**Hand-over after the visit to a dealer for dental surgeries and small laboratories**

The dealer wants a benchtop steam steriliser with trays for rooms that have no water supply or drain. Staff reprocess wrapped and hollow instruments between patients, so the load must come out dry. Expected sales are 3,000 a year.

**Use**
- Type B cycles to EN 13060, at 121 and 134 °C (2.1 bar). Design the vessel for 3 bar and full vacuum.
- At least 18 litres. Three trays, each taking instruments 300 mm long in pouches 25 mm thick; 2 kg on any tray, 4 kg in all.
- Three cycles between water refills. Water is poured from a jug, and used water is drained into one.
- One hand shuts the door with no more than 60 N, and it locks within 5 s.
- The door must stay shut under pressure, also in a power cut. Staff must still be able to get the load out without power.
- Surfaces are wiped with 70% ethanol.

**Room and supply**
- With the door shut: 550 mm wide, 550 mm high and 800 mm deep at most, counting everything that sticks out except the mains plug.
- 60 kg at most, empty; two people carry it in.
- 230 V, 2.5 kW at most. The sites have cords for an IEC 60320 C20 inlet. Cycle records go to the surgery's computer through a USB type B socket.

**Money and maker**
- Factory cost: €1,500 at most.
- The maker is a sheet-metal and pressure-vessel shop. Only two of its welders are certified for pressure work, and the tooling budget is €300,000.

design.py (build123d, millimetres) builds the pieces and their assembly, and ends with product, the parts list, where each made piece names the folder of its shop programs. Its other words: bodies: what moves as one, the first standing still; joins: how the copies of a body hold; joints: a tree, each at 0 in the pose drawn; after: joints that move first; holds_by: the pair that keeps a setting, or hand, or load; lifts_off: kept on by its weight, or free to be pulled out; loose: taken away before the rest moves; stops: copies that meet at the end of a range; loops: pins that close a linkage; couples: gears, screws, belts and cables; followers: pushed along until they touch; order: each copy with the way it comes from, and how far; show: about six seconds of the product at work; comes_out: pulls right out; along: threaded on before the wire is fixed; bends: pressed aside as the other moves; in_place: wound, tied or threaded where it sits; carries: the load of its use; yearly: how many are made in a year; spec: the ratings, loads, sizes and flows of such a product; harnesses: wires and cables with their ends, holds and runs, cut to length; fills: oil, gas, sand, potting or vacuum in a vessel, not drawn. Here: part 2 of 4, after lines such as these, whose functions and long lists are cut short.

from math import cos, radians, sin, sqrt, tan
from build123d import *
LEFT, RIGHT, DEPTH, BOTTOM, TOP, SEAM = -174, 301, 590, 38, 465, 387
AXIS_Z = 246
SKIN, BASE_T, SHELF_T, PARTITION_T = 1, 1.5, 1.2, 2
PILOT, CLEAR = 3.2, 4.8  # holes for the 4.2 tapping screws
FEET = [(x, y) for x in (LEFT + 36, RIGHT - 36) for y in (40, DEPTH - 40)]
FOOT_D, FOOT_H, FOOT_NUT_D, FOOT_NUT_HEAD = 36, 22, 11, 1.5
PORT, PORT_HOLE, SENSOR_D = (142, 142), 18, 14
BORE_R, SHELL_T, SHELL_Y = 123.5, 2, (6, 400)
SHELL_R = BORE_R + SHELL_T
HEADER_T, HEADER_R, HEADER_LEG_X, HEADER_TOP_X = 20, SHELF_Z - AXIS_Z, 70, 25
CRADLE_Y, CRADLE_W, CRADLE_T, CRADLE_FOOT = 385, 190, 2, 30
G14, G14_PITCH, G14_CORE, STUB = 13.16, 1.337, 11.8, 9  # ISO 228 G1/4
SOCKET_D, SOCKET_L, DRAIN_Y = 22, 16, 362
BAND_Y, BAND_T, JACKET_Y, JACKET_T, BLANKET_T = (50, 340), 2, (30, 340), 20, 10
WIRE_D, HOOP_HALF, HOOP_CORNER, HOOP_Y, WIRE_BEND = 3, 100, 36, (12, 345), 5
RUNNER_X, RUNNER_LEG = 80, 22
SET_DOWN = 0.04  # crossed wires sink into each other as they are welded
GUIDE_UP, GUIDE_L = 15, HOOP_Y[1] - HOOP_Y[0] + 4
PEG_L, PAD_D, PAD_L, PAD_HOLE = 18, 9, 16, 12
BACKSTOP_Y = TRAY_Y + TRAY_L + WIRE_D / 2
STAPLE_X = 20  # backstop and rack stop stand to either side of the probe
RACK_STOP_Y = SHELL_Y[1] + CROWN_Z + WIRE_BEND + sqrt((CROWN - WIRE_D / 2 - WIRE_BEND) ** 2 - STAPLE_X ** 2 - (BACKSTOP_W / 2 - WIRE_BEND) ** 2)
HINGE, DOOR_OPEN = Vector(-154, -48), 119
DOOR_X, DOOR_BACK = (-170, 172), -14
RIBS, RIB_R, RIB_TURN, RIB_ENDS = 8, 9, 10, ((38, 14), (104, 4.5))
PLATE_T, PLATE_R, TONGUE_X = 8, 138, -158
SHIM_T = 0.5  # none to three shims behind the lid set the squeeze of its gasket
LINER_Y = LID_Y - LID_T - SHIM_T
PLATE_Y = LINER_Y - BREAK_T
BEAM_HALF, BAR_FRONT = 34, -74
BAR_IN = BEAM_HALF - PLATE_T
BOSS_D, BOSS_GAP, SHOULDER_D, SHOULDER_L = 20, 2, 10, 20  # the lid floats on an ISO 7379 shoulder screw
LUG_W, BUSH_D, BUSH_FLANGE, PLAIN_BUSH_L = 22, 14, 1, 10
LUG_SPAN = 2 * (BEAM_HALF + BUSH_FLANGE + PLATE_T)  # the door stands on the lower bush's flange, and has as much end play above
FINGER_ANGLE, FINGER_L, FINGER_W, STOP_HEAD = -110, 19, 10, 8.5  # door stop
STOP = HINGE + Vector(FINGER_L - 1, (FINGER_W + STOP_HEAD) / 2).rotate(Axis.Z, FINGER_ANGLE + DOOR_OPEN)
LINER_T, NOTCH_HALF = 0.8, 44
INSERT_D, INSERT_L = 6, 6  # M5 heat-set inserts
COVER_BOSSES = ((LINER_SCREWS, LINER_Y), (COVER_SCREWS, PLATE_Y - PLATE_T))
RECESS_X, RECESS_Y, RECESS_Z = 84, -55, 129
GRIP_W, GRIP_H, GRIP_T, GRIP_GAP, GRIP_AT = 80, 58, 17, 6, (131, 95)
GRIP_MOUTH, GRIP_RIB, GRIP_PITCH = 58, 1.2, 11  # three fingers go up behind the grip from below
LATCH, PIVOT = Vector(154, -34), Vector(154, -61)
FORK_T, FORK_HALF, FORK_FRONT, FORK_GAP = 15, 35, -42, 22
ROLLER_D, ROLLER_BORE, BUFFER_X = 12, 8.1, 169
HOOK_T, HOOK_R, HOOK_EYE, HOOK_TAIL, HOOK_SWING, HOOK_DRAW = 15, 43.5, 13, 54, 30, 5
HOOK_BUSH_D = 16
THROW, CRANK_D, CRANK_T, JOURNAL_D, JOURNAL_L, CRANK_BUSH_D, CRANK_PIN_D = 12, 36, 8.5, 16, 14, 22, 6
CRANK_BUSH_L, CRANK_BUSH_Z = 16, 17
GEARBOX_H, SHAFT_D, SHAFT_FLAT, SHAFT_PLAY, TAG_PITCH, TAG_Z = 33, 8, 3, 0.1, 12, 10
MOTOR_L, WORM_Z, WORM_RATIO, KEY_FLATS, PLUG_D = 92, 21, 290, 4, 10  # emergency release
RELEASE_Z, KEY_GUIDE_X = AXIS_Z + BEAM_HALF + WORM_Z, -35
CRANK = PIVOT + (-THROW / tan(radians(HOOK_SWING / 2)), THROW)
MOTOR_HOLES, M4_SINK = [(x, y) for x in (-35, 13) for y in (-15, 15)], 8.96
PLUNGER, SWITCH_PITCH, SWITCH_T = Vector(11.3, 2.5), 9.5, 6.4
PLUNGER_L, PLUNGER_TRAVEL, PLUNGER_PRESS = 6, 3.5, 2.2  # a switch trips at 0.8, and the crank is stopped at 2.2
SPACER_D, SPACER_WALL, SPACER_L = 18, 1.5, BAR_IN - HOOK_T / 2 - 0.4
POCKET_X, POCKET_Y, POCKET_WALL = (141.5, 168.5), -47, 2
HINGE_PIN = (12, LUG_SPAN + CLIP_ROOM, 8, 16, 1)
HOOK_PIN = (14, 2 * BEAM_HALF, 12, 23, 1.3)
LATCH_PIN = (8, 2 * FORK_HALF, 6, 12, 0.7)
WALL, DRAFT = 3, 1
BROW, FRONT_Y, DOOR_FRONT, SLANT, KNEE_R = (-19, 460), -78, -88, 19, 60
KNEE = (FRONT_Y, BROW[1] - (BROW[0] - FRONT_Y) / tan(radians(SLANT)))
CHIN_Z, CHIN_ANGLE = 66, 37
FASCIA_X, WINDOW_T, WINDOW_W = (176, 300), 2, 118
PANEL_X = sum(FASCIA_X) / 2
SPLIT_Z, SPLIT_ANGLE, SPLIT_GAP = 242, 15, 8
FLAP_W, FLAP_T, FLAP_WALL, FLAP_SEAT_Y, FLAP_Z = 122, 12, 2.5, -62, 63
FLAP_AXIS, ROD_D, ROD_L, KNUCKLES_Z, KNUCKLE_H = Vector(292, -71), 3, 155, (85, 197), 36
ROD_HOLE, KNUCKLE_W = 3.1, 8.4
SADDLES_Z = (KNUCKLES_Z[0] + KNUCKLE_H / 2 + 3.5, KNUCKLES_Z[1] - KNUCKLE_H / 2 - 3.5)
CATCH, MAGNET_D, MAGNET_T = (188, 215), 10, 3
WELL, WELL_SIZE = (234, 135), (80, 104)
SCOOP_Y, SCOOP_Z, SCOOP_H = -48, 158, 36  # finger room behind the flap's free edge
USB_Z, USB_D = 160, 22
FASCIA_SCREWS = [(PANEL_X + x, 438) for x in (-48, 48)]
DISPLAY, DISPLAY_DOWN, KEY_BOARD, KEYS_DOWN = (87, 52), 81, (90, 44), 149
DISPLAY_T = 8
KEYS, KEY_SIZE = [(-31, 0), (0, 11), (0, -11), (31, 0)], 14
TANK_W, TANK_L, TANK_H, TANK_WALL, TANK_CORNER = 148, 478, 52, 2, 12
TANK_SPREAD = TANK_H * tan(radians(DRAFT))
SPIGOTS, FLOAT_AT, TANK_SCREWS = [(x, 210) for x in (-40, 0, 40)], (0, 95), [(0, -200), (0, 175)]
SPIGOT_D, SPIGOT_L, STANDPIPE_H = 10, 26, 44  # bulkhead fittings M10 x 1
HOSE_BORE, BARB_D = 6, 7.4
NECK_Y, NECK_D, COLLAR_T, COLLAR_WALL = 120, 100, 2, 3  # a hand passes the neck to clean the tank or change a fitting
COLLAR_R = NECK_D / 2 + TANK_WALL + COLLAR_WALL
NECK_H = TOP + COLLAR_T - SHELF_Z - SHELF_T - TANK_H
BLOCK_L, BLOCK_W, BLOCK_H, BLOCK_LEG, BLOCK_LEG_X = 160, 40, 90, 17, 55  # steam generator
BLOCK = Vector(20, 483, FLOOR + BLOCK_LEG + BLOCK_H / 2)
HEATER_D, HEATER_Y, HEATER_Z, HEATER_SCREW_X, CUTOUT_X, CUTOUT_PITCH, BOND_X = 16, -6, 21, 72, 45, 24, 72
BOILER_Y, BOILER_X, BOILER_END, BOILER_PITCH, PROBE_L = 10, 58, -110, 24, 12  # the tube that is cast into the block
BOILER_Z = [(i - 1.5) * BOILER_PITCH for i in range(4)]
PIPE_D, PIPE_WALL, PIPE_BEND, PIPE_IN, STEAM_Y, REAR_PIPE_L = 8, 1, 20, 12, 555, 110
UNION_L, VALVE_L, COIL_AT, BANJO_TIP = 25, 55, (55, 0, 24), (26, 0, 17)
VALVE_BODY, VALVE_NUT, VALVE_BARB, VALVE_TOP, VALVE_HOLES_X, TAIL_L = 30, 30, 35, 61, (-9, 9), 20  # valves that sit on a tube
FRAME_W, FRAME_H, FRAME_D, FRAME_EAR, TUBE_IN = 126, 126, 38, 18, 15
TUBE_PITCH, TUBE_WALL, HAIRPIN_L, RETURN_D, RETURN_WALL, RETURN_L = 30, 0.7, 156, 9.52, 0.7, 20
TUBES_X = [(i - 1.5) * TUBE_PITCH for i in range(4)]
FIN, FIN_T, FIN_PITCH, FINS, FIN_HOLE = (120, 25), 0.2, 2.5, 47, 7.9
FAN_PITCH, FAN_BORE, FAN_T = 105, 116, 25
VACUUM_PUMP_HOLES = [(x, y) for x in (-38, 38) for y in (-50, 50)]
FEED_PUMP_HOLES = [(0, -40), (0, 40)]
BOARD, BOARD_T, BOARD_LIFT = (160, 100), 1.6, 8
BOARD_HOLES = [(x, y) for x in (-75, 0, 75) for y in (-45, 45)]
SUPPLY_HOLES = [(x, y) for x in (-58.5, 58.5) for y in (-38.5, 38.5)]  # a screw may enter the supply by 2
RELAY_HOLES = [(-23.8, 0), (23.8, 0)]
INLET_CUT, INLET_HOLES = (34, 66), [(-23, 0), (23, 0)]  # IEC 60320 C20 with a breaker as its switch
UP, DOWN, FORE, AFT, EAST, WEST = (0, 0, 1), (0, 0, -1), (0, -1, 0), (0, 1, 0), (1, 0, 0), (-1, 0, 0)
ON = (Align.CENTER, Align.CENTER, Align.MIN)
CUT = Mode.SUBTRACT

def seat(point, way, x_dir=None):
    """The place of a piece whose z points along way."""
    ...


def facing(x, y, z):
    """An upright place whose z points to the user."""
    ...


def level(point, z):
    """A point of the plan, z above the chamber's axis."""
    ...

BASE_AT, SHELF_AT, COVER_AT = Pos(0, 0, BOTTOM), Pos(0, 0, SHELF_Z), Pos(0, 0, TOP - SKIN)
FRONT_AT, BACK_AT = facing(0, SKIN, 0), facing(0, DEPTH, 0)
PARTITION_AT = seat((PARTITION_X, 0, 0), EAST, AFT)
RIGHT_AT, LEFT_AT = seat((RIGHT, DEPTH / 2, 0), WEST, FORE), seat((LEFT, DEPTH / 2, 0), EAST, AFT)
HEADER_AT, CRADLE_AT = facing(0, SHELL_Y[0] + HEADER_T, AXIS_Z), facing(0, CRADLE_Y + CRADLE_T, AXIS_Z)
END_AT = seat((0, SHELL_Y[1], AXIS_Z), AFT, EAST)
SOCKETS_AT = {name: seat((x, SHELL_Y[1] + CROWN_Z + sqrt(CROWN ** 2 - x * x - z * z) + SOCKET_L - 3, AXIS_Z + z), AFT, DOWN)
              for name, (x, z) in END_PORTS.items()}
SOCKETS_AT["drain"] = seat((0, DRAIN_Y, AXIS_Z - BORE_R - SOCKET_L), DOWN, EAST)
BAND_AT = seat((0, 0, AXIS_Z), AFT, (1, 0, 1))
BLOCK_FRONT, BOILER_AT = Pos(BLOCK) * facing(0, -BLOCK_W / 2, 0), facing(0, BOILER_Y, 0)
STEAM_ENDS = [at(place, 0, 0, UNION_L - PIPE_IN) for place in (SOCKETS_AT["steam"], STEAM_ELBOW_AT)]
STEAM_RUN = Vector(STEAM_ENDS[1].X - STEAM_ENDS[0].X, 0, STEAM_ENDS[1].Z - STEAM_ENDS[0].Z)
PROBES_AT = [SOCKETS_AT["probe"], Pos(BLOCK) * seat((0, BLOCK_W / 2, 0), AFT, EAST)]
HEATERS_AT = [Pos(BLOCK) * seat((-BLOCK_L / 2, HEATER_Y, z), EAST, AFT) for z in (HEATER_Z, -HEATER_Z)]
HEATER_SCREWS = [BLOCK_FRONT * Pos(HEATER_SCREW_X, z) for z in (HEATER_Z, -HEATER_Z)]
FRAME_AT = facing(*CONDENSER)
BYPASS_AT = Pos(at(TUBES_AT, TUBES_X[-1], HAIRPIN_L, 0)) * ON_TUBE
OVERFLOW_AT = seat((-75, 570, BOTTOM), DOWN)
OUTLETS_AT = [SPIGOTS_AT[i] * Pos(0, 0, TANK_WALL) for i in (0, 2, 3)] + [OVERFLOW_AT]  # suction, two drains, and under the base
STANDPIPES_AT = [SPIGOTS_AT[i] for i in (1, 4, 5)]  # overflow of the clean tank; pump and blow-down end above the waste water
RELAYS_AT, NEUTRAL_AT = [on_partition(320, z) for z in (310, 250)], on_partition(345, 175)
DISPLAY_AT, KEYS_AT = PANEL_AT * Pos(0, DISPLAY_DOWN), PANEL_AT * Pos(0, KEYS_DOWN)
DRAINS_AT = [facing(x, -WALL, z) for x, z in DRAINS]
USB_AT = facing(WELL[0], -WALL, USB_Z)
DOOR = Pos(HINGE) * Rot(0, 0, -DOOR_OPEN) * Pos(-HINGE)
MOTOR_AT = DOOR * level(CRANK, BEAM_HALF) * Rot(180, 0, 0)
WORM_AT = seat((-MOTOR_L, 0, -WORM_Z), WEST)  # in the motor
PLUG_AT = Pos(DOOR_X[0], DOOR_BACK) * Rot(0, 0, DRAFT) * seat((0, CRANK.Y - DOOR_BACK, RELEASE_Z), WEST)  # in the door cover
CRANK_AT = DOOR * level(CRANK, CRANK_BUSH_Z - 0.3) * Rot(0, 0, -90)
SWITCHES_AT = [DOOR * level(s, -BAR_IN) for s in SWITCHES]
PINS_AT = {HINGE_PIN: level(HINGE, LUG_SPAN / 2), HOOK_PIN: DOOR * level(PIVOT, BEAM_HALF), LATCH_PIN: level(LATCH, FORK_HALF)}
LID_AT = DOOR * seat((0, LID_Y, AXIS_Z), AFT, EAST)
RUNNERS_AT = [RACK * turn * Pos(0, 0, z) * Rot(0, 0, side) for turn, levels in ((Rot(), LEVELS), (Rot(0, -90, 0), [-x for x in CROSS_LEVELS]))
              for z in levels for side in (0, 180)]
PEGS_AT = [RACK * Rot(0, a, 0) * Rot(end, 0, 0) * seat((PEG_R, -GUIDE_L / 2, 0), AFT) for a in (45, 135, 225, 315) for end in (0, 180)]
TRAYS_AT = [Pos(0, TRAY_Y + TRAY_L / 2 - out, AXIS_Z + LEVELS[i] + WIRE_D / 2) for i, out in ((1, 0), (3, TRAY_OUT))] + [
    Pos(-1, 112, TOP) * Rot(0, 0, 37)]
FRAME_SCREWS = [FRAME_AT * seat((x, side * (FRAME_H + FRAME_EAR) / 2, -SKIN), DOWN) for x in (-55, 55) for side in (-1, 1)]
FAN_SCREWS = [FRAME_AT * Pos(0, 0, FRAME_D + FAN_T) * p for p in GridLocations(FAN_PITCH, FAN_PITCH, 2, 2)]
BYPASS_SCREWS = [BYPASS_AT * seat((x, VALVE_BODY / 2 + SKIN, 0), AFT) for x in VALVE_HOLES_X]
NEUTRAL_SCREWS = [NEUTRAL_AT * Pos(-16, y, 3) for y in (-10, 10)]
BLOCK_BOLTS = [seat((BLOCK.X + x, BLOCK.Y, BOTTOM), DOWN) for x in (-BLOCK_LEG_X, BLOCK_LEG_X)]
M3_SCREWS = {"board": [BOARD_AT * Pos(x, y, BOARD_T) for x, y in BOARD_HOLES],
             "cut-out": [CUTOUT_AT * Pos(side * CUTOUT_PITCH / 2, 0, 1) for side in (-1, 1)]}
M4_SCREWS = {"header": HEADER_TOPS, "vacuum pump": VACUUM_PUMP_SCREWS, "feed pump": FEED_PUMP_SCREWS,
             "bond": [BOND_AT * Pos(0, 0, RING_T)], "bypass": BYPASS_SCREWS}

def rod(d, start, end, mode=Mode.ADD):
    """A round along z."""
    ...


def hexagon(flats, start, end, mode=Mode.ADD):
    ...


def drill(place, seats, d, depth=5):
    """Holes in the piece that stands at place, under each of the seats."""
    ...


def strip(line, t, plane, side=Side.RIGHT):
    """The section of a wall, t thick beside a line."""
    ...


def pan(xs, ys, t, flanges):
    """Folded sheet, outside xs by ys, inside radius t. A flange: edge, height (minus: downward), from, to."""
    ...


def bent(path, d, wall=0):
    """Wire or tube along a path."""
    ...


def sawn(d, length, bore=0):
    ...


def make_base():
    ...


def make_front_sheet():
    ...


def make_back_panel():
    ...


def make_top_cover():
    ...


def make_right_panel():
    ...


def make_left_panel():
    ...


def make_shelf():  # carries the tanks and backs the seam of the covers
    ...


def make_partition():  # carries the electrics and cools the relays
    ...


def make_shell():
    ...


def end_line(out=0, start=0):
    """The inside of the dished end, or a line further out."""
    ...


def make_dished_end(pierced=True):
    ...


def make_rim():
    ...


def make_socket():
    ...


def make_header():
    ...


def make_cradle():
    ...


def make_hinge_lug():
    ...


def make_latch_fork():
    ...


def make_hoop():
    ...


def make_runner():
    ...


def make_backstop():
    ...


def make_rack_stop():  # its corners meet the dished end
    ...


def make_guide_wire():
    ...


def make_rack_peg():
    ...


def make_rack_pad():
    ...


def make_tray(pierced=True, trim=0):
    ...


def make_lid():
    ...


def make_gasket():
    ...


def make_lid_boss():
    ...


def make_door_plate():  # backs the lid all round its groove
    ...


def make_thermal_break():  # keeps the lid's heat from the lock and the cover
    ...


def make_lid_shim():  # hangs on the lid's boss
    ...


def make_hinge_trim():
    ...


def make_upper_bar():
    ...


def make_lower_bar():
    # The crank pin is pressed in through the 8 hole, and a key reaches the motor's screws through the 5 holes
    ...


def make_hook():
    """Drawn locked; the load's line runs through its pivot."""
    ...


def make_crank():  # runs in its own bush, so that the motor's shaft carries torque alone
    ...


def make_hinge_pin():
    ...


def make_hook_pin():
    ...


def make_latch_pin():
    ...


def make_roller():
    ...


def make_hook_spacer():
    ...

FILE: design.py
def front_block(xs, back, inset, face, front=FRONT_Y):
    """The solid of a front moulding, its sides set in by inset and its face by face."""
    with BuildPart() as block:
        with BuildSketch(Plane.XZ.offset(-back)):
            with Locations((sum(xs) / 2, (BOTTOM + BROW[1]) / 2)):
                Rectangle(xs[1] - xs[0] - 2 * inset, BROW[1] - BOTTOM - 2 * inset)
        extrude(amount=-front + 5, taper=DRAFT)
        with BuildSketch(Plane.YZ) as side:
            knee = Vector(front, KNEE[1])
            Polygon(knee, (front, CHIN_Z), (20, CHIN_Z - (20 - front) * tan(radians(CHIN_ANGLE))), Vector(BROW) * 2 - knee, align=None)
            fillet(side.vertices().sort_by_distance(knee)[0], KNEE_R)
            if face:
                offset(amount=-face)
        extrude(amount=RIGHT + 10, both=True, mode=Mode.INTERSECT)
    return block.part


def posts(form, places, y, d):
    """Drafted bosses from the plane y forward to the wall of a form."""
    with BuildPart() as bosses:
        with Locations(*[facing(x, y, z) for x, z in places]):
            Cone(d / 2, d / 2 + 0.8, 80, align=ON)
        add(form, mode=Mode.INTERSECT)
    return bosses.part


def pilots(form, places, y, d):
    """The cored holes of such bosses: a straight seat, then draft."""
    with BuildPart() as pins:
        with Locations(*[facing(x, y - INSERT_L, z) for x, z in places]):
            rod(d, -INSERT_L, 0)
            Cone(d / 2, d / 2 - 0.6, 64, align=ON)
        add(form, mode=Mode.INTERSECT)
    return pins.part


def door_form(inset=0):
    with BuildPart() as form:
        add(front_block(DOOR_X, DOOR_BACK, inset, inset, DOOR_FRONT))
        with BuildSketch(Plane.XZ.offset(-RECESS_Y - inset)):
            with Locations((RECESS_X - inset, RECESS_Z + inset)):
                Rectangle(150, 150, align=(Align.MIN, Align.MAX))
        extrude(amount=50, taper=-5, mode=CUT)
        fillet([e for e in form.edges() if e.center().Y < DOOR_BACK - 1 and abs(e.center().Z - KNEE[1]) > 12], 4 - inset)
    return form.part


def make_door_cover(drilled=True):
    room, reach = door_form(WALL), door_form(WALL / 2)
    with BuildPart() as cover:
        add(door_form())
        add(room, mode=CUT)
        for places, y in COVER_BOSSES:
            add(posts(reach, places, y, 2 * INSERT_D))
            add(pilots(room, places, y, INSERT_D), mode=CUT)
        add(posts(reach, [PORT], LINER_Y - MAGNET_T, MAGNET_D))  # carries the magnet that the door sensor finds
        add(pilots(room, [PORT], LINER_Y - MAGNET_T, 6), mode=CUT)
        with BuildSketch(Plane.YZ.offset(DOOR_X[0] - 1)):
            with Locations((DOOR_BACK, AXIS_Z)):
                Trapezoid(2 * NOTCH_HALF + 6, DOOR_BACK - BAR_FRONT, 87, rotation=90, align=(Align.CENTER, Align.MIN))
        extrude(amount=WALL + 3, mode=CUT)  # for the hinge
        with BuildSketch(Plane.YZ.offset(DOOR_X[1] + 1)) as notch:
            with Locations((DOOR_BACK, AXIS_Z)):
                Trapezoid(19, 21, 87, rotation=90, align=(Align.CENTER, Align.MIN))
            fillet(notch.vertices().group_by(Axis.X)[0], 3)
        extrude(amount=-WALL - 3, mode=CUT)  # for the buffer pin
        add(posts(reach, [(KEY_GUIDE_X, RELEASE_Z)], CRANK.Y + 3, 14))
        add(pilots(room, [(KEY_GUIDE_X, RELEASE_Z)], CRANK.Y + 3, 10), mode=CUT)
        with BuildSketch(Plane.YZ.offset(KEY_GUIDE_X)):
            with Locations((CRANK.Y + 3, RELEASE_Z)):
                Trapezoid(7, 3.3 + KEY_FLATS / 2, 78, rotation=90, align=(Align.CENTER, Align.MIN))
        extrude(amount=9, both=True, mode=CUT)  # a notched post leads the release key to the worm shaft
        if drilled:
            drill(Pos(), [PLUG_AT], PLUG_D)
    return cover.part


def grip_form(inset=0):
    with BuildPart() as form:
        with BuildSketch():
            RectangleRounded(GRIP_W - 2 * inset, GRIP_H - 2 * inset, 5 - inset)
        extrude(amount=GRIP_T - inset, taper=DRAFT)
        fillet(form.edges().group_by(Axis.Z)[-1], 3.5 - inset)
    return form.part


def make_door_grip():
    with BuildPart() as grip:
        add(grip_form())
        add(grip_form(FLAP_WALL), mode=CUT)
        with BuildSketch(), Locations((0, -GRIP_H / 2)):
            Rectangle(GRIP_MOUTH, 12)
        extrude(amount=GRIP_T - FLAP_WALL, taper=3, mode=CUT)  # open below
        cheek, stub = (GRIP_MOUTH + 2) / 2, (GRIP_W - GRIP_MOUTH - 5) / 2
        with BuildSketch(Plane.XY.offset(-GRIP_GAP)):
            with Locations((0, 1.5 * GRIP_PITCH)):
                Rectangle(GRIP_W - 3, GRIP_RIB)
            with Locations((0, -GRIP_PITCH / 2)), GridLocations(2 * cheek + stub, GRIP_PITCH, 2, 3):
                Rectangle(stub, GRIP_RIB)
        extrude(amount=GRIP_GAP + GRIP_T - 2, taper=-0.6)
        with BuildSketch(Plane.XY.offset(-GRIP_GAP)), GridLocations(2 * cheek, 0, 2, 1):
            Rectangle(GRIP_RIB, GRIP_H - 3)
        extrude(amount=GRIP_GAP + GRIP_T - 2, taper=-0.6)  # the cheeks of the finger room
    return grip.part


def pocket_form(inset=0):
    with BuildPart() as form:
        with BuildSketch():
            with Locations((inset, 0)):
                Rectangle(50, 2 * (NOTCH_HALF + POCKET_WALL - inset), align=(Align.MIN, Align.CENTER))
        extrude(amount=LINER_Y - POCKET_Y - inset, taper=DRAFT)
        fillet([e for e in form.edges() if e.center().Z > 1], 4 - inset)
        split(bisect_by=Plane((POCKET_X[1] - POCKET_X[0], 0, 0), z_dir=(-1, 0, -0.06)))
    return form.part


def make_latch_pocket():
    with BuildPart() as pocket:
        add(pocket_form())
        add(pocket_form(POCKET_WALL), mode=CUT)
        with BuildSketch():
            Rectangle(42, HOOK_T + 6)
        extrude(amount=LINER_Y - POCKET_Y + 1, taper=3, mode=CUT)
    return pocket.part


# Fascia

def below_split(y, drop):
    """What lies under the slanted line between window and flap, on the plane y."""
    with BuildSketch(Plane.XZ.offset(-y)) as region:
        with Locations(Pos(PANEL_X, SPLIT_Z - drop) * Rot(0, 0, -SPLIT_ANGLE)):
            Rectangle(300, 300, align=(Align.CENTER, Align.MAX))
    return region.sketch


def fascia_form(inset=0):
    with BuildPart() as form:
        add(front_block(FASCIA_X, 0, inset, WINDOW_T + inset))
        extrude(below_split(FLAP_SEAT_Y + inset, -inset), 30, taper=-2, mode=CUT)
        with BuildSketch(Plane.XZ.offset(WALL - inset)):
            with Locations(WELL):
                RectangleRounded(WELL_SIZE[0] + 2 * inset, WELL_SIZE[1] + 2 * inset, 6 + inset)
        extrude(amount=-FRONT_Y, taper=-DRAFT, mode=CUT)  # the well for the drain couplings and the USB socket
        with BuildSketch(Plane.XZ.offset(-SCOOP_Y - inset)):
            with Locations((FASCIA_X[0], SCOOP_Z)):
                Rectangle(50, SCOOP_H + 2 * inset)
        extrude(amount=30, taper=-5, mode=CUT)
        if not inset:
            for z, saddle in zip(KNUCKLES_Z, SADDLES_Z):  # the flap's rod lies between a strap and a saddle
                with BuildSketch(Plane.XZ.offset(-FLAP_SEAT_Y)):
                    with Locations((FLAP_AXIS.X, z)):
                        Rectangle(KNUCKLE_W, KNUCKLE_H)
                strap = extrude(amount=FLAP_SEAT_Y - FLAP_AXIS.Y + 3.8, taper=2, mode=Mode.PRIVATE)
                add(strap.fillet(3.5, strap.edges().group_by(Axis.Y)[0].filter_by(Axis.Z)))
                with BuildSketch(Plane.XZ.offset(-FLAP_SEAT_Y)):
                    with Locations((FLAP_AXIS.X, saddle)):
                        Rectangle(KNUCKLE_W, 2.6)
                extrude(amount=FLAP_SEAT_Y - FLAP_AXIS.Y - ROD_D / 2 - 0.1, taper=2)
            with Locations(facing(CATCH[0], FLAP_SEAT_Y, CATCH[1])):
                rod(MAGNET_D + 0.1, -1, 0, CUT)
    return form.part


def make_fascia():
    room = fascia_form(WALL)
    with BuildPart() as fascia:
        add(fascia_form())
        add(room, mode=CUT)
        add(posts(fascia_form(WALL / 2), FASCIA_SCREWS, 0, 8.4))
        add(pilots(room, FASCIA_SCREWS, 0, 3.3), mode=CUT)
        with BuildSketch(Plane.XZ.offset(20)):
            with Locations((PANEL_X, 353)):
                RectangleRounded(104, 128, 4)
        extrude(amount=60, taper=3, mode=CUT)  # for display and key board
        drill(Pos(), DRAINS_AT, 12.5)
        drill(Pos(), [USB_AT], USB_D + 0.5)
        for z in KNUCKLES_Z:
            with BuildSketch(Plane.XY.offset(z)):
                with Locations(FLAP_AXIS):
                    Circle(ROD_D / 2 + 0.1)
                    Trapezoid(ROD_D + 0.2, 13, 91, align=(Align.CENTER, Align.MIN))
            extrude(amount=KNUCKLE_H / 2, both=True, mode=CUT)
    return fascia.part


def make_window(engraved=True):
    top = Vector(BROW) + (Vector(KNEE) - BROW).normalized() * 2
    face = FilletPolyline(top, KNEE, (FRONT_Y, SPLIT_Z - 30), radius=KNEE_R)
    with BuildPart() as window:
        extrude(strip(face, WINDOW_T, Plane.YZ.offset(PANEL_X), Side.LEFT), WINDOW_W / 2, both=True)
        extrude(below_split(0, -2), -FRONT_Y + 5, mode=CUT)
        with Locations(DISPLAY_AT):
            Box(DISPLAY[0] + 0.6, DISPLAY[1] + 0.6, 3 * WINDOW_T, mode=CUT)
        if engraved:  # lines round the touch keys
            with BuildSketch(KEYS_AT * Pos(0, 0, -WINDOW_T)), Locations(*KEYS):
                Rectangle(KEY_SIZE + 0.2, KEY_SIZE + 0.2)
                Rectangle(KEY_SIZE - 0.2, KEY_SIZE - 0.2, mode=CUT)
            extrude(amount=0.3, mode=CUT)
    return window.part


def flap_form(inset=0):
    back = FRONT_Y + FLAP_T
    with BuildPart() as form:
        add(front_block((PANEL_X - FLAP_W / 2, PANEL_X + FLAP_W / 2), back, inset, inset))
        extrude(below_split(back, SPLIT_GAP + inset), FLAP_T + 1, taper=DRAFT, mode=Mode.INTERSECT)
        if not inset:
            fillet(form.edges().group_by(Axis.Y)[0], 1)
        with BuildSketch(Plane.XZ.offset(-back)), Locations((FLAP_AXIS.X - 5 - inset, FLAP_Z + inset)):
            Rectangle(20, 20, align=(Align.MIN, Align.MAX))
        extrude(amount=FLAP_T, taper=-DRAFT, mode=CUT)  # a flat in the chin, where the rod goes in
    return form.part


def make_flap(drilled=True):
    with BuildPart() as flap:
        add(flap_form())
        add(flap_form(FLAP_WALL), mode=CUT)
        y = FLAP_SEAT_Y + 1 - 2 * MAGNET_T
        add(posts(flap_form(1), [CATCH], y, MAGNET_D))
        add(pilots(flap_form(FLAP_WALL), [CATCH], y, 6), mode=CUT)
        with BuildSketch(Plane.XZ.offset(-FRONT_Y - FLAP_WALL)):
            with Locations((FLAP_AXIS.X + 7, KNUCKLES_Z[0] + 3), (FLAP_AXIS.X + 7, KNUCKLES_Z[1] - 3)):
                Rectangle(8, KNUCKLE_H + 7)
        extrude(amount=-FLAP_T, taper=-3, mode=CUT)  # the skirt swings past the knuckles
        with BuildSketch(Plane.XZ.offset(-FRONT_Y - FLAP_T)):
            with Locations((FLAP_AXIS.X - 1, SADDLES_Z[0] + 2.8), (FLAP_AXIS.X - 1, SADDLES_Z[1] - 2.8)):
                Rectangle(13, 2.3)
        extrude(amount=FLAP_T - 1, taper=-0.6)  # ribs that locate it between the saddles
        with BuildSketch(Plane.XY.offset(SADDLES_Z[0])), Locations(FLAP_AXIS):
            Circle(ROD_HOLE / 2)
            Trapezoid(ROD_HOLE, FLAP_T, 91, align=(Align.CENTER, Align.MIN))
        extrude(amount=SADDLES_Z[1] - SADDLES_Z[0], mode=CUT)  # their notches for the rod
        if drilled:
            with Locations(FLAP_AXIS):
                rod(ROD_HOLE, 0, SPLIT_Z, CUT)
    return flap.part


def make_flap_rod():
    return sawn(ROD_D, ROD_L)


# Water, steam and air

def tank_form(inset=0):
    with BuildPart() as form:
        with BuildSketch(Plane.XY.offset(inset)):
            RectangleRounded(TANK_W - 2 * inset, TANK_L - 2 * inset, TANK_CORNER - inset)
        extrude(amount=TANK_H - inset, taper=-DRAFT)
        fillet(form.edges().group_by(Axis.Z)[0], 5 - inset)
        with Locations(*TANK_SCREWS):  # blind bosses for the screws from below
            if inset:
                Cone(4.4, 4.2, 10 + inset, align=ON, mode=CUT)
            else:
                rod(PILOT, 0, 10, CUT)
    return form.part


def make_tank():
    with BuildPart() as tank:
        add(tank_form())
        add(tank_form(TANK_WALL), mode=CUT)
        with Locations(*SPIGOTS):
            rod(SPIGOT_D + 0.4, 0, TANK_WALL, CUT)
        with Locations(FLOAT_AT):
            rod(8.4, 0, TANK_WALL, CUT)
    return tank.part


def tank_lid_form():
    with BuildPart() as form:
        with BuildSketch():
            RectangleRounded(TANK_W + 2 * TANK_SPREAD, TANK_L + 2 * TANK_SPREAD, TANK_CORNER + TANK_SPREAD)
        extrude(amount=TANK_WALL)
        with Locations((0, NECK_Y)):
            Cone(NECK_D / 2 + TANK_WALL + 0.2, NECK_D / 2 + TANK_WALL, NECK_H, align=ON)
    return form.part


def make_tank_lid():
    with BuildPart() as lid:
        add(tank_lid_form())
        with BuildSketch():
            for inset, mode in ((1.5, Mode.ADD), (3, CUT)):
                RectangleRounded(TANK_W - 2 * inset, TANK_L - 2 * inset, TANK_CORNER - inset, mode=mode)
        extrude(amount=-2.5)  # the tongue that locates it for welding
        with Locations((0, NECK_Y)):
            Cone(NECK_D / 2 + 0.2, NECK_D / 2, NECK_H, align=ON, mode=CUT)
    return lid.part


def make_tank_cap():
    with BuildPart() as cap:
        with BuildSketch(Plane.XZ):
            r = NECK_D / 2
            Polygon((3, 0), (r - 2, 0), (r - 2, -8), (r - 0.8, -8), (r + 0.3, -6), (r + 0.3, -4), (r - 0.2, -3), (r - 0.2, 0), (r + 7, 0),
                    (r + 7, 3), (6, 3), (6, 14), (3, 14), align=None)  # plug with a bead, flange, and a vented knob
        revolve(axis=Axis.Z)
    return cap.part


def make_filler_collar():
    with BuildPart() as collar:
        with BuildSketch(Plane.XZ):
            r, bore, cover = COLLAR_R, COLLAR_R - COLLAR_WALL - 0.5, -COLLAR_T
            Polygon((bore, 0), (bore, cover - 4), (r - 1, cover - 4), (r + 0.8, cover - SKIN), (r, cover - SKIN), (r, cover), (r + 6, cover),
                    (r + 6, cover + 1), (r + 3, 0), align=None)  # squeezed between neck and top cover, so that spills stay outside
        revolve(axis=Axis.Z)
    return collar.part


def boiler_path():
    """Four passes; water enters the lowest, and steam leaves the highest."""
    xs = (BOILER_END, BOILER_X, -BOILER_X, BOILER_X, BOILER_END)
    with BuildLine() as path:
        for i, z in enumerate(BOILER_Z):
            run = Line((xs[i], z), (xs[i + 1], z))
            if z < BOILER_Z[-1]:
                TangentArc(run @ 1, run @ 1 + (0, BOILER_PITCH), tangent=run % 1)
    return path.wire()


def make_boiler_tube():
    return bent(boiler_path(), PIPE_D, PIPE_WALL)


def generator_form():
    """Drafted from the plane of the tube; the die's base leaves the underside flat."""
    with BuildPart() as form:
        for depth in (BOILER_Y + BLOCK_W / 2, BOILER_Y - BLOCK_W / 2):
            with BuildSketch(BOILER_AT), Locations((0, -2)):
                Rectangle(BLOCK_L, BLOCK_H + 4)
            extrude(amount=depth, taper=2)
        split(bisect_by=Plane.XY.offset(-BLOCK_H / 2))
    return form.part


def make_generator_block():
    with BuildPart() as block:
        add(generator_form())
        add(BOILER_AT * bent(boiler_path(), PIPE_D), mode=CUT)
        here = Pos(BLOCK)
        drill(here, HEATERS_AT, HEATER_D, BLOCK_L)
        drill(here, PROBES_AT[1:], 6, PROBE_L + 2)
        drill(here, BLOCK_BOLTS, 5, BASE_T + BLOCK_LEG + 8)
        drill(here, M3_SCREWS["cut-out"], 3, 6)
        drill(here, HEATER_SCREWS, 4, BLOCK_W / 2 + HEATER_Y)
        drill(here, M4_SCREWS["bond"], 4, 9.5)
    return block.part


def steam_path():
    a, b = (end.Y - STEAM_Y for end in STEAM_ENDS)
    return FilletPolyline((0, a), (0, 0), (STEAM_RUN.length, 0), (STEAM_RUN.length, b), radius=PIPE_BEND).wire()


def hairpin_path(leg):
    r = TUBE_PITCH / 2
    with BuildLine() as path:
        Line((-r, leg), (-r, 0))
        ThreePointArc((-r, 0), (0, -r), (r, 0))
        Line((r, 0), (r, leg))
    return path.wire()


def make_steam_pipe():
    return bent(steam_path(), PIPE_D, PIPE_WALL)


def make_rear_pipe():
    return sawn(PIPE_D, REAR_PIPE_L, PIPE_D - 2 * PIPE_WALL)


def make_hairpin():
    return bent(hairpin_path(HAIRPIN_L), PIPE_D, TUBE_WALL)


def make_return_bend():
    return bent(hairpin_path(RETURN_L), RETURN_D, RETURN_WALL)


def make_fin_pack():
    with BuildPart() as pack:
        with Locations(*[(0, 0, i * FIN_PITCH) for i in range(FINS)]):
            Box(*FIN, FIN_T, align=ON)
        with Locations(*[(x, 0) for x in TUBES_X]):
            rod(FIN_HOLE + 2 * FIN_T, 0, (FINS - 1) * FIN_PITCH)
            rod(FIN_HOLE, 0, FINS * FIN_PITCH, CUT)
    return pack.part


def make_condenser_frame():
    w, h, r = FRAME_W / 2, FRAME_H / 2, 2 * SKIN
    legs = [(e, -FRAME_D / 2, -w, w) for e in ("y0", "y1")]
    sides = [(e, SKIN - FRAME_D, r - h, h - r) for e in ("x0", "x1")]  # they duct the fan's air through the fins
    with BuildPart() as frame:
        add(Pos(0, 0, FRAME_D - SKIN) * pan((-w - r, w + r), (-h, h), SKIN, legs + sides))
        with PolarLocations(0, 2):
            add(pan((-w, w), (h - SKIN, h + FRAME_EAR - 2), SKIN, [("y0", FRAME_D / 2, -w, w)]))
        Hole(FAN_BORE / 2)
        with Locations(*[seat((x, 0, TUBE_IN), AFT) for x in TUBES_X]):
            Hole(PIPE_D / 2)
        drill(FRAME_AT, FRAME_SCREWS, PILOT)
        drill(FRAME_AT, FAN_SCREWS, PILOT, FAN_T + 3)
    return frame.part


def make_main_board():
    with BuildPart() as board:
        Box(*BOARD, BOARD_T, align=ON)
        with Locations(*BOARD_HOLES):
            Hole(1.6)
    return board.part


def make_key_board():
    with BuildPart() as board:
        Box(*KEY_BOARD, BOARD_T, align=ON)
    return board.part


# Bought parts

def make_screw(d, length, head, high, socket=0):
    """Pan head with a cross recess, or cap or button head with a hexagon socket."""
    with BuildPart() as screw:
        rod(head, 0, high)
        if high < d:
            fillet(screw.edges().sort_by(Axis.Z)[-1], high * (0.85 if socket else 0.6))
        if socket:
            hexagon(socket, high / 2, high, CUT)
        else:
            with Locations((0, 0, high)), PolarLocations(0, 2, angular_range=180):
                Box(head / 2, d / 5, high, mode=CUT)
        rod(d, -length, 0)
    return screw.part


def make_motor_screw():
    with BuildPart() as screw:
        Cone(2, M4_SINK / 2, M4_SINK / 2 - 2, align=(Align.CENTER, Align.CENTER, Align.MAX))
        rod(4, -12, 0)
        hexagon(2.5, -1.5, 0, CUT)
    return screw.part


def make_shoulder_screw():
    with BuildPart() as screw:
        with Locations((0, 0, SHOULDER_L)):
            add(make_screw(SHOULDER_D, SHOULDER_L, 16, 7, 5))
        rod(8, -13, 0)
    return screw.part


def make_nut(d, flats, high, collar=0):
    with BuildPart() as nut:
        hexagon(flats, 0, high)
        if collar:
            rod(flats - 0.6, high, collar)
        Hole(d / 2)
    return nut.part


def make_round(*steps, bore=0):
    """A stepped round part; a step: diameter, from, to."""
    with BuildPart() as part:
        for step in steps:
            rod(*step)
        if bore:
            Hole(bore / 2)
    return part.part


def make_clip(groove, outside, t):
    with BuildPart() as clip:
        add(sawn(outside, t, groove))
        Box(outside, groove * 0.8, t, align=(Align.MIN, Align.CENTER, Align.MIN), mode=CUT)
    return clip.part


def make_foot():
    with BuildPart() as foot:
        rod(FOOT_D, 0, FOOT_H)
        chamfer(foot.edges().sort_by(Axis.Z)[-1], 3)
        with PolarLocations(FOOT_D / 2 + 0.5, 16):
            rod(4, 0, FOOT_H, CUT)
        hexagon(22, FOOT_H, BOTTOM - FOOT_NUT_HEAD)
        rod(8, FOOT_H, BOTTOM + 18)
    return foot.part


def port_stub(length, bore=0):
    """A G1/4 stub under its hexagon; with a bore, a compression nut for 8 mm tube ends at length."""
    rod(G14, -STUB, length)  # on the chamber, at 134 C, its own EPDM ring (ISO 1179-2) seals under the hexagon and is left undrawn
    hexagon(19, 0, 6)
    if bore:
        hexagon(17, length - 13, length)
        rod(bore, -STUB, length, CUT)
        rod(PIPE_D, length - PIPE_IN, length, CUT)


def make_union():
    with BuildPart() as union:
        port_stub(UNION_L, 6)
    return union.part


def barb(length):
    with BuildPart() as end:
        rod(HOSE_BORE + 0.4, 0, length - 5)
        with Locations((0, 0, length - 5)):
            Cone(BARB_D / 2, HOSE_BORE / 2, 5, align=ON)
    return end.part


def tube_nut(length):
    """A compression nut with a metal ferrule, for 8 mm tube."""
    with BuildPart() as end:
        rod(G14, 0, length)
        hexagon(17, length - 13, length)
        rod(PIPE_D, length - PIPE_IN, length, CUT)
    return end.part


def ports(bore, *ends):
    """The bored ends of a fitting; an end: barb or tube_nut, length, place."""
    for kind, length, place in ends:
        add(place * kind(length))
    for _, length, place in ends:
        with Locations(place):
            rod(bore, -bore, length, CUT)


def toward(direction, z=0):
    return seat((0, 0, z), direction)


def make_elbow():
    """A banjo: only its hollow bolt turns as it is fitted."""
    with BuildPart() as elbow:
        rod(G14, -STUB, 0)
        rod(20, 0, 26)
        hexagon(17, 26, 32)
        with Locations(toward(EAST, BANJO_TIP[2])):
            rod(PIPE_D, 0, BANJO_TIP[0])
            rod(6, 0, BANJO_TIP[0], CUT)
        rod(8, -STUB, 22, CUT)
    return elbow.part


def make_strainer():
    with BuildPart() as strainer:
        rod(G14, -5, 0)
        rod(16, 0, 14)
        rod(10, -5, 12, CUT)
        with PolarLocations(0, 3, angular_range=180):
            Box(16, 2, 10, align=ON, mode=CUT)
    return strainer.part


def make_steam_elbow():
    with BuildPart() as elbow:
        Box(16, 16, 16)
        ports(6, (tube_nut, UNION_L, toward(UP)), (tube_nut, UNION_L, toward(EAST)))
    return elbow.part


def make_hose_tail():
    with BuildPart() as tail:
        rod(10, -8, 3)
        rod(PIPE_D + 0.1, -8, 0, CUT)
        ports(5, (barb, TAIL_L, toward(UP)))
    return tail.part


def make_tank_outlet():
    with BuildPart() as outlet:
        rod(18, 0, 1.5)
        rod(SPIGOT_D, -10, 0)
        ports(4.5, (barb, SPIGOT_L + TANK_WALL, toward(DOWN)))
    return outlet.part


def make_standpipe():
    with BuildPart() as pipe:
        hexagon(16, -4, 0)
        rod(SPIGOT_D, 0, 10)
        rod(8, 0, TANK_WALL + STANDPIPE_H)
        add(toward(DOWN) * barb(SPIGOT_L))
        Hole(4.5 / 2)
    return pipe.part


def line_valve(coil, *barbs):
    """A solenoid valve that is pushed straight on a tube and held by its nut."""
    with BuildPart() as valve:
        Box(VALVE_BODY, VALVE_BODY, VALVE_BODY)
        with Locations(toward(coil)):
            rod(14, 0, VALVE_TOP + 6 if len(barbs) > 1 else 20)
            rod(28, 18, COIL_AT[0])
        ports(4, (tube_nut, VALVE_NUT, toward(DOWN)), *[(barb, VALVE_BARB, place) for place in barbs])
    return valve.part


def make_bypass_valve():
    with BuildPart() as valve:
        add(line_valve(UP, toward(FORE), toward(FORE, VALVE_TOP)))
        rod(1.5, 0, VALVE_TOP, CUT)  # this seat throttles the blow-down to 0.6 g/s, about what the condenser takes
        drill(BYPASS_AT, BYPASS_SCREWS, 4, 8)
    return valve.part


def make_solenoid_valve():
    with BuildPart() as valve:
        with Locations((0, 0, COIL_AT[2])):
            Box(24, 24, 36)
        with Locations(seat((0, 0, COIL_AT[2]), EAST)):
            rod(14, 0, 20)
            rod(30, 18, COIL_AT[0])
        port_stub(VALVE_L, 4)
    return valve.part


def make_safety_valve():
    with BuildPart() as valve:
        rod(20, 6, VALVE_L - 13)
        port_stub(VALVE_L, 6)
    return valve.part


def make_sensor(d, length, stem):
    with BuildPart() as sensor:
        port_stub(6)
        rod(d, 6, length)
        rod(4, -stem, 0)
    return sensor.part


def make_block_probe():
    with BuildPart() as probe:
        rod(6, -PROBE_L, 20)
        hexagon(10, 0, 6)
    return probe.part


def make_air_filter():
    with BuildPart() as capsule:
        rod(14, 0, 18)
        rod(52, 18, 30)
        rod(PIPE_D - 0.1, 0, 14, CUT)
        Hole(3)
    return capsule.part


def make_band_heater():
    with BuildPart() as band:
        rod(2 * (SHELL_R + BAND_T), *BAND_Y)
        with Locations((SHELL_R + 12, 0, BAND_Y[1] - 20)):
            Box(24, 50, 40)  # terminal box with cut-out and sensor
        Hole(SHELL_R)
    return band.part


def make_chamber_jacket():
    with BuildPart() as jacket:
        rod(2 * (SHELL_R + JACKET_T), *JACKET_Y)
        rod(2 * (SHELL_R + BAND_T), *BAND_Y, CUT)
        Hole(SHELL_R)
        with Locations((SHELL_R + 10, 0, BAND_Y[1] - 20)):
            Box(30, 52, 42, mode=CUT)
    return jacket.part


def make_end_jacket():
    with BuildPart() as jacket:
        revolve(strip(end_line(SHELL_T, JACKET_Y[1] - SHELL_Y[1]), BLANKET_T, Plane.XZ), Axis.Z)
        drill(END_AT, SOCKETS_AT.values(), SOCKET_D + 4, SOCKET_L)
        with Locations((0, SHELL_R, CRADLE_Y + CRADLE_T / 2 - SHELL_Y[1])):
            Box(CRADLE_W + 2, 74, CRADLE_T + 2, mode=CUT)
    return jacket.part


def make_generator_jacket():
    with BuildPart() as jacket:
        with Locations((-BLANKET_T, 0)):
            Box(BLOCK_L - 2 * BLANKET_T, BLOCK_W + 2 * BLANKET_T, BLOCK_H + 2 * BLANKET_T)
        fillet(jacket.edges().filter_by(Axis.X), 9)
        Box(BLOCK_L, BLOCK_W, BLOCK_H, mode=CUT)
        with Locations((CUTOUT_X, -BLOCK_W / 2)):
            Box(40, 22, 28, mode=CUT)
        drill(Pos(BLOCK), BLOCK_BOLTS + PROBES_AT[1:], 18, BLOCK_LEG + 3)
    return jacket.part


def make_cutout():
    with BuildPart() as cutout:
        with BuildSketch():
            SlotOverall(32, 9)
            with GridLocations(CUTOUT_PITCH, 0, 2, 1):
                Circle(1.7, mode=CUT)
        extrude(amount=1)
        rod(16.2, 0, 4.5)
        rod(15, 4.5, 13)
        with Locations((0, -5, 13), (0, 5, 13)):
            Box(6.3, 0.8, 9, align=ON)
    return cutout.part


def make_vacuum_pump():
    with BuildPart() as pump:
        Box(92, 116, 6, align=ON)  # foot on rubber mounts
        with Locations((0, 45, 6)):
            Box(62, 56, 62, align=ON)
        with Locations((0, 45, 68)):
            Box(70, 64, 18, align=ON)
            with GridLocations(44, 0, 2, 1):
                add(barb(34))
        with Locations(seat((0, 0, 34), AFT)):
            rod(60, -70, 20)
        with Locations(*VACUUM_PUMP_HOLES):
            rod(4, 0, 6, CUT)
    return pump.part


def make_feed_pump():
    with BuildPart() as pump:
        Box(24, 96, 6, align=ON)  # foot on rubber mounts
        with Locations((0, 0, 6)):
            Box(44, 50, 46, align=ON)
        with Locations(seat((0, 0, 30), AFT)):
            rod(20, -46, 42)
            add([barb(58), toward(DOWN) * barb(62)])
        with Locations(*FEED_PUMP_HOLES):
            rod(4, 0, 6, CUT)
    return pump.part


def make_fan():
    with BuildPart() as fan:
        Box(120, 120, FAN_T, align=ON)
        Hole(FAN_BORE / 2)
        with GridLocations(FAN_PITCH, FAN_PITCH, 2, 2):
            Hole(2.15)
        rod(42, 0, FAN_T - 1)
        with PolarLocations(0, 2, angular_range=180):
            Box(118, 5, 3.4, align=ON)
        with Locations((0, 0, 14)), PolarLocations(37, 7):
            Box(36, 24, 1.5, rotation=(40, 0, 0))
    return fan.part


def make_lock_motor():
    with BuildPart() as motor:
        with Locations((-11, 0, -GEARBOX_H / 2)):
            Box(58, 40, GEARBOX_H)
        fillet(motor.edges().filter_by(Axis.Z), 3)
        with Locations(WORM_AT):
            rod(31.5, -52, 0)
            rod(4.1, -84, 0, CUT)
            rod(9.1, -MOTOR_L, -59.9, CUT)
        with Locations((-MOTOR_L - 4, 0, -TAG_Z)), GridLocations(0, TAG_PITCH, 1, 2):
            Box(8, 0.5, 2.8)
        rod(13, 0, 1)
        rod(SHAFT_D + 0.1, -GEARBOX_H, 1, CUT)
        rod(SHAFT_D + 4.1, -20.1, -9.9, CUT)
        with Locations(*MOTOR_HOLES):
            rod(4, -6, 0, CUT)
    return motor.part


def make_motor_shaft():
    with BuildPart() as shaft:
        rod(SHAFT_D, -GEARBOX_H, 15)
        rod(SHAFT_D + 4, -20, -10)  # hub of the worm wheel
        with Locations((SHAFT_FLAT + SHAFT_D / 2, 0, 3)):
            Box(SHAFT_D, SHAFT_D, 12, align=ON, mode=CUT)
    return shaft.part


def make_worm_shaft():
    with BuildPart() as shaft:
        rod(9, SHAFT_D / 2 + 2 - MOTOR_L, -60)  # the worm and its gears
        rod(4, -60, 1)
        rod(9, 1, 12)
        hexagon(KEY_FLATS, 4, 12, CUT)
        with Locations((0, 0, 10)):
            Cone(KEY_FLATS / 2, 4, 2, align=ON, mode=CUT)
    return shaft.part


def make_limit_switch():
    with BuildPart() as switch:
        with Locations((2.2, 0)):
            Box(10.2, 19.8, SWITCH_T, align=ON)
        with Locations((-6.1, 0, SWITCH_T / 2)), GridLocations(0, 8, 1, 3):
            Box(6.4, 0.5, 3.2)
        with GridLocations(0, SWITCH_PITCH, 1, 2):
            Hole(1.175)
        with Locations(seat((0, PLUNGER.Y, SWITCH_T / 2), EAST)):
            rod(2.1, PLUNGER.X - PLUNGER_L - PLUNGER_TRAVEL, PLUNGER.X, CUT)
    return switch.part


def make_power_supply():
    with BuildPart() as supply:
        Box(159, 97, 30, align=ON)
        with Locations((71, 0, 18)):
            Box(17, 97, 12, align=ON, mode=CUT)
        with Locations(*SUPPLY_HOLES):
            rod(3, 0, 4, CUT)
    return supply.part


def make_relay():
    with BuildPart() as relay:
        Box(60, 45, 23, align=ON)
        with Locations(*RELAY_HOLES):
            Hole(2.25)
            with Locations((0, 0, 3)):
                Box(13, 11, 20, align=ON, mode=CUT)
    return relay.part


def make_neutral_terminal():
    with BuildPart() as terminal:
        Box(20, 32, 14, align=ON)
        with Locations((-6, 0)):
            Box(32, 32, 3, align=ON)
        drill(NEUTRAL_AT, NEUTRAL_SCREWS, 4.5)
    return terminal.part

def make_mains_inlet():
    with BuildPart() as inlet:
        with BuildSketch():
            RectangleRounded(INLET_CUT[0] + 4, INLET_CUT[1] + 4, 2)
            SlotOverall(56, 12)
            with Locations(*INLET_HOLES):
                Circle(1.7, mode=CUT)
        extrude(amount=3)
        with Locations((0, 0, -12)):
            Box(INLET_CUT[0] - 0.5, INLET_CUT[1] - 0.5, 24)
        with Locations((0, 16, 4)):
            Box(26, 20, 5, rotation=(0, 9, 0))  # rocker
        with Locations((0, -17, -19)):
            Box(30, 22, 22, align=ON, mode=CUT)
            with Locations((-6.5, -4), (6.5, -4), (0, 4)):
                Box(5, 2, 17, align=ON)
        with Locations((0, 0, -28)), GridLocations(0, 14, 1, 3):
            Box(6.3, 0.8, 8)
    return inlet.part


def make_display():
    with BuildPart() as display:
        Box(DISPLAY[0] + 8, DISPLAY[1] + 8, DISPLAY_T, align=ON)
        Box(*DISPLAY, 2 * WINDOW_T)
    return display.part


def make_usb_socket():
    with BuildPart() as socket:
        rod(USB_D + 4, 0, 3)
        rod(USB_D, -22, 0)
        with Locations((0, 0, -6)):
            Box(8.45, 7.78, 9, align=ON, mode=CUT)  # USB type B
            Box(5.6, 3.2, 8, align=ON)
    return socket.part


def make_tie_mount():
    with BuildPart() as mount:
        Box(19, 19, 1.5, align=ON)
        Box(10, 6, 4.5, align=ON)
        with Locations((0, 0, 1.5)):
            Box(5, 6, 1.8, align=ON, mode=CUT)
    return mount.part


def under(seats, depth):
    """Places for the nuts of screws."""
    return [s * seat((0, 0, -depth), DOWN) for s in seats]


def clip_at(pin):
    return PINS_AT[pin] * Pos(0, 0, -pin[1] - pin[4] - 0.15)


if __name__ == "__main__":
    socket, hinge_lug, tray = make_socket(), make_hinge_lug(), make_tray()
    hoop, runner, guide, peg, pad = make_hoop(), make_runner(), make_guide_wire(), make_rack_peg(), make_rack_pad()
    tank, tank_lid, tank_cap, hairpin, rear_pipe = make_tank(), make_tank_lid(), make_tank_cap(), make_hairpin(), make_rear_pipe()
    foot, tie_mount, collar, outlet, standpipe = make_foot(), make_tie_mount(), make_filler_collar(), make_tank_outlet(), make_standpipe()
    sheet_screw, door_screw, fan_screw = make_screw(4.2, 9.5, 8, 3.1), make_screw(5, 6, 9.5, 3.7), make_screw(4.2, 32, 8, 3.1)
    m3_screw, m4_screw, m6_bolt = make_screw(3, 5, 5.6, 2.4), make_screw(4, 6, 8, 3.1), make_screw(6, 12, 10.5, 3.3, 4)
    guide_x = HOOP_HALF - WIRE_D + SET_DOWN
    tank_nuts = under(OUTLETS_AT[:3], TANK_WALL) + [place * Pos(0, 0, TANK_WALL) for place in STANDPIPES_AT] + under([OVERFLOW_AT], BASE_T)
    assembly = Compound(children=[
        BASE_AT * make_base(),  # Base-1
        FRONT_AT * make_front_sheet(),  # Front sheet-1
        BACK_AT * make_back_panel(),  # Back panel-1
        COVER_AT * make_top_cover(),  # Top cover-1
        RIGHT_AT * make_right_panel(),  # Right panel-1
        LEFT_AT * make_left_panel(),  # Left panel-1
        SHELF_AT * make_shelf(),  # Tank deck-1
        PARTITION_AT * make_partition(),  # Partition-1
        *[Pos(p) * foot for p in FEET],  # Foot
        *[Pos(*p, BOTTOM) * make_round((15, -FOOT_NUT_HEAD, 0), (FOOT_NUT_D, 0, 12), bore=8) for p in FEET],  # Rivet nut
        seat((0, SHELL_Y[0], AXIS_Z), AFT, EAST) * make_shell(),  # Chamber shell-1
        END_AT * make_dished_end(),  # Dished end-1
        facing(0, SHELL_Y[0], AXIS_Z) * make_rim(),  # Rim-1
        *[place * socket for place in SOCKETS_AT.values()],  # Port boss
        HEADER_AT * make_header(),  # Header plate-1
        CRADLE_AT * make_cradle(),  # Cradle-1
        *[level(HINGE, z) * hinge_lug for z in (BEAM_HALF + BUSH_FLANGE, -LUG_SPAN / 2)],  # Hinge lug
        level(LATCH, 0) * seat((0, 0, 0), EAST, AFT) * make_latch_fork(),  # Latch fork-1
        PINS_AT[LATCH_PIN] * make_latch_pin(),  # Latch pin-1
        level(LATCH, 0.25 - FORK_GAP / 2) * make_roller(),  # Roller-1
        clip_at(LATCH_PIN) * Rot(0, 0, 90) * make_clip(*LATCH_PIN[2:]),  # Latch clip-1
        facing(BUFFER_X, SHELL_Y[0] + HEADER_T, AXIS_Z) * sawn(8, 60),  # Buffer pin-1
        BAND_AT * make_band_heater(),  # Band heater-1
        BAND_AT * make_chamber_jacket(),  # Chamber jacket-1
        END_AT * make_end_jacket(),  # End jacket-1
        *[facing(0, y, AXIS_Z) * hoop for y in HOOP_Y],  # Rack hoop
        *[place * Pos(RUNNER_X, 0) * runner for place in RUNNERS_AT],  # Runner
        *[place * seat((guide_x, -GUIDE_L / 2, GUIDE_UP), AFT) * guide for place in RUNNERS_AT],  # Guide rod
        seat((-STAPLE_X, BACKSTOP_Y, AXIS_Z), EAST, FORE) * make_backstop(),  # Backstop-1
        seat((STAPLE_X, RACK_STOP_Y, AXIS_Z), EAST, FORE) * make_rack_stop(),  # Rack stop-1
        *[place * peg for place in PEGS_AT],  # Rack peg
        *[place * Pos(0, 0, PEG_L - PAD_HOLE) * pad for place in PEGS_AT],  # Rack pad
        *[place * tray for place in TRAYS_AT],  # Tray
        LID_AT * Rot(0, 0, RIB_TURN - 180 / RIBS) * make_lid(),  # Lid-1
        LID_AT * make_gasket(),  # Gasket-1
        DOOR * facing(0, PLATE_Y + BOSS_GAP, AXIS_Z) * make_lid_boss(),  # Lid boss-1
        DOOR * facing(0, PLATE_Y + BOSS_GAP, AXIS_Z) * make_shoulder_screw(),  # Lid screw-1
        DOOR * facing(0, PLATE_Y - PLATE_T, AXIS_Z) * sawn(16, SHOULDER_L - BOSS_GAP - PLATE_T + 1, SHOULDER_D),  # Lid buffer-1
        DOOR * facing(0, LINER_Y + SHIM_T, AXIS_Z) * make_lid_shim(),  # Lid shim-1
        DOOR * facing(0, LINER_Y, AXIS_Z) * make_thermal_break(),  # Thermal break-1
        DOOR * facing(0, PLATE_Y, AXIS_Z) * make_door_plate(),  # Door plate-1
        DOOR * Pos(0, 0, AXIS_Z + BAR_IN) * make_upper_bar(),  # Upper bar-1
        DOOR * Pos(0, 0, AXIS_Z - BEAM_HALF) * make_lower_bar(),  # Lower bar-1
        level(HINGE, BEAM_HALF - PLAIN_BUSH_L) * sawn(BUSH_D, PLAIN_BUSH_L, HINGE_PIN[0]),  # Plain hinge bush-1
        level(HINGE, -BEAM_HALF) * Rot(180, 0, 0) * make_round((BUSH_D, -PLATE_T, 0), (20, 0, BUSH_FLANGE), bore=HINGE_PIN[0]),  # Hinge bush-1
        PINS_AT[HINGE_PIN] * make_hinge_pin(),  # Hinge pin-1
        clip_at(HINGE_PIN) * Rot(0, 0, 90) * make_clip(*HINGE_PIN[2:]),  # Hinge clip-1
        *[DOOR * level(STOP, 0) * Rot(a, 0, 0) * Pos(0, 0, BEAM_HALF) * make_screw(5, 8, STOP_HEAD, 5, 4) for a in (0, 180)],  # Stop screw
        DOOR * facing(0, LINER_Y + LINER_T, AXIS_Z) * make_hinge_trim(),  # Hinge trim-1
        DOOR * seat((TONGUE_X + 8, LINER_Y + LINER_T, AXIS_Z), AFT) * door_screw,  # Trim screw-1
        DOOR * level(PIVOT, 0) * Rot(0, 0, HOOK_SWING) * make_hook(),  # Hook-1
        DOOR * level(PIVOT, -HOOK_T / 2) * sawn(HOOK_BUSH_D, HOOK_T, HOOK_PIN[0]),  # Hook bush-1
        PINS_AT[HOOK_PIN] * make_hook_pin(),  # Hook pin-1
        clip_at(HOOK_PIN) * make_clip(*HOOK_PIN[2:]),  # Hook clip-1
        *[DOOR * level(PIVOT, z) * make_hook_spacer() for z in (BAR_IN - SPACER_L, -BAR_IN)],  # Hook spacer
        CRANK_AT * make_crank(),  # Crank-1
        CRANK_AT * Pos(THROW, 0, -41) * sawn(CRANK_PIN_D, 40),  # Crank pin-1
        DOOR * level(CRANK, CRANK_BUSH_Z) * sawn(CRANK_BUSH_D + 0.04, CRANK_BUSH_L, JOURNAL_D),  # Crank bush-1
        MOTOR_AT * make_lock_motor(),  # Lock motor-1
        MOTOR_AT * Rot(0, 0, 90) * make_motor_shaft(),  # Motor shaft-1
        MOTOR_AT * WORM_AT * make_worm_shaft(),  # Worm shaft-1
        *[MOTOR_AT * Pos(x, y, PLATE_T) * make_motor_screw() for x, y in MOTOR_HOLES],  # Motor screw
        *[place * make_limit_switch() for place in SWITCHES_AT],  # Limit switch
        *[place * seat((PLUNGER.X - press, PLUNGER.Y, SWITCH_T / 2), WEST) * sawn(2, PLUNGER_L) for place, press in zip(SWITCHES_AT, (PLUNGER_PRESS, 0))],  # Switch plunger
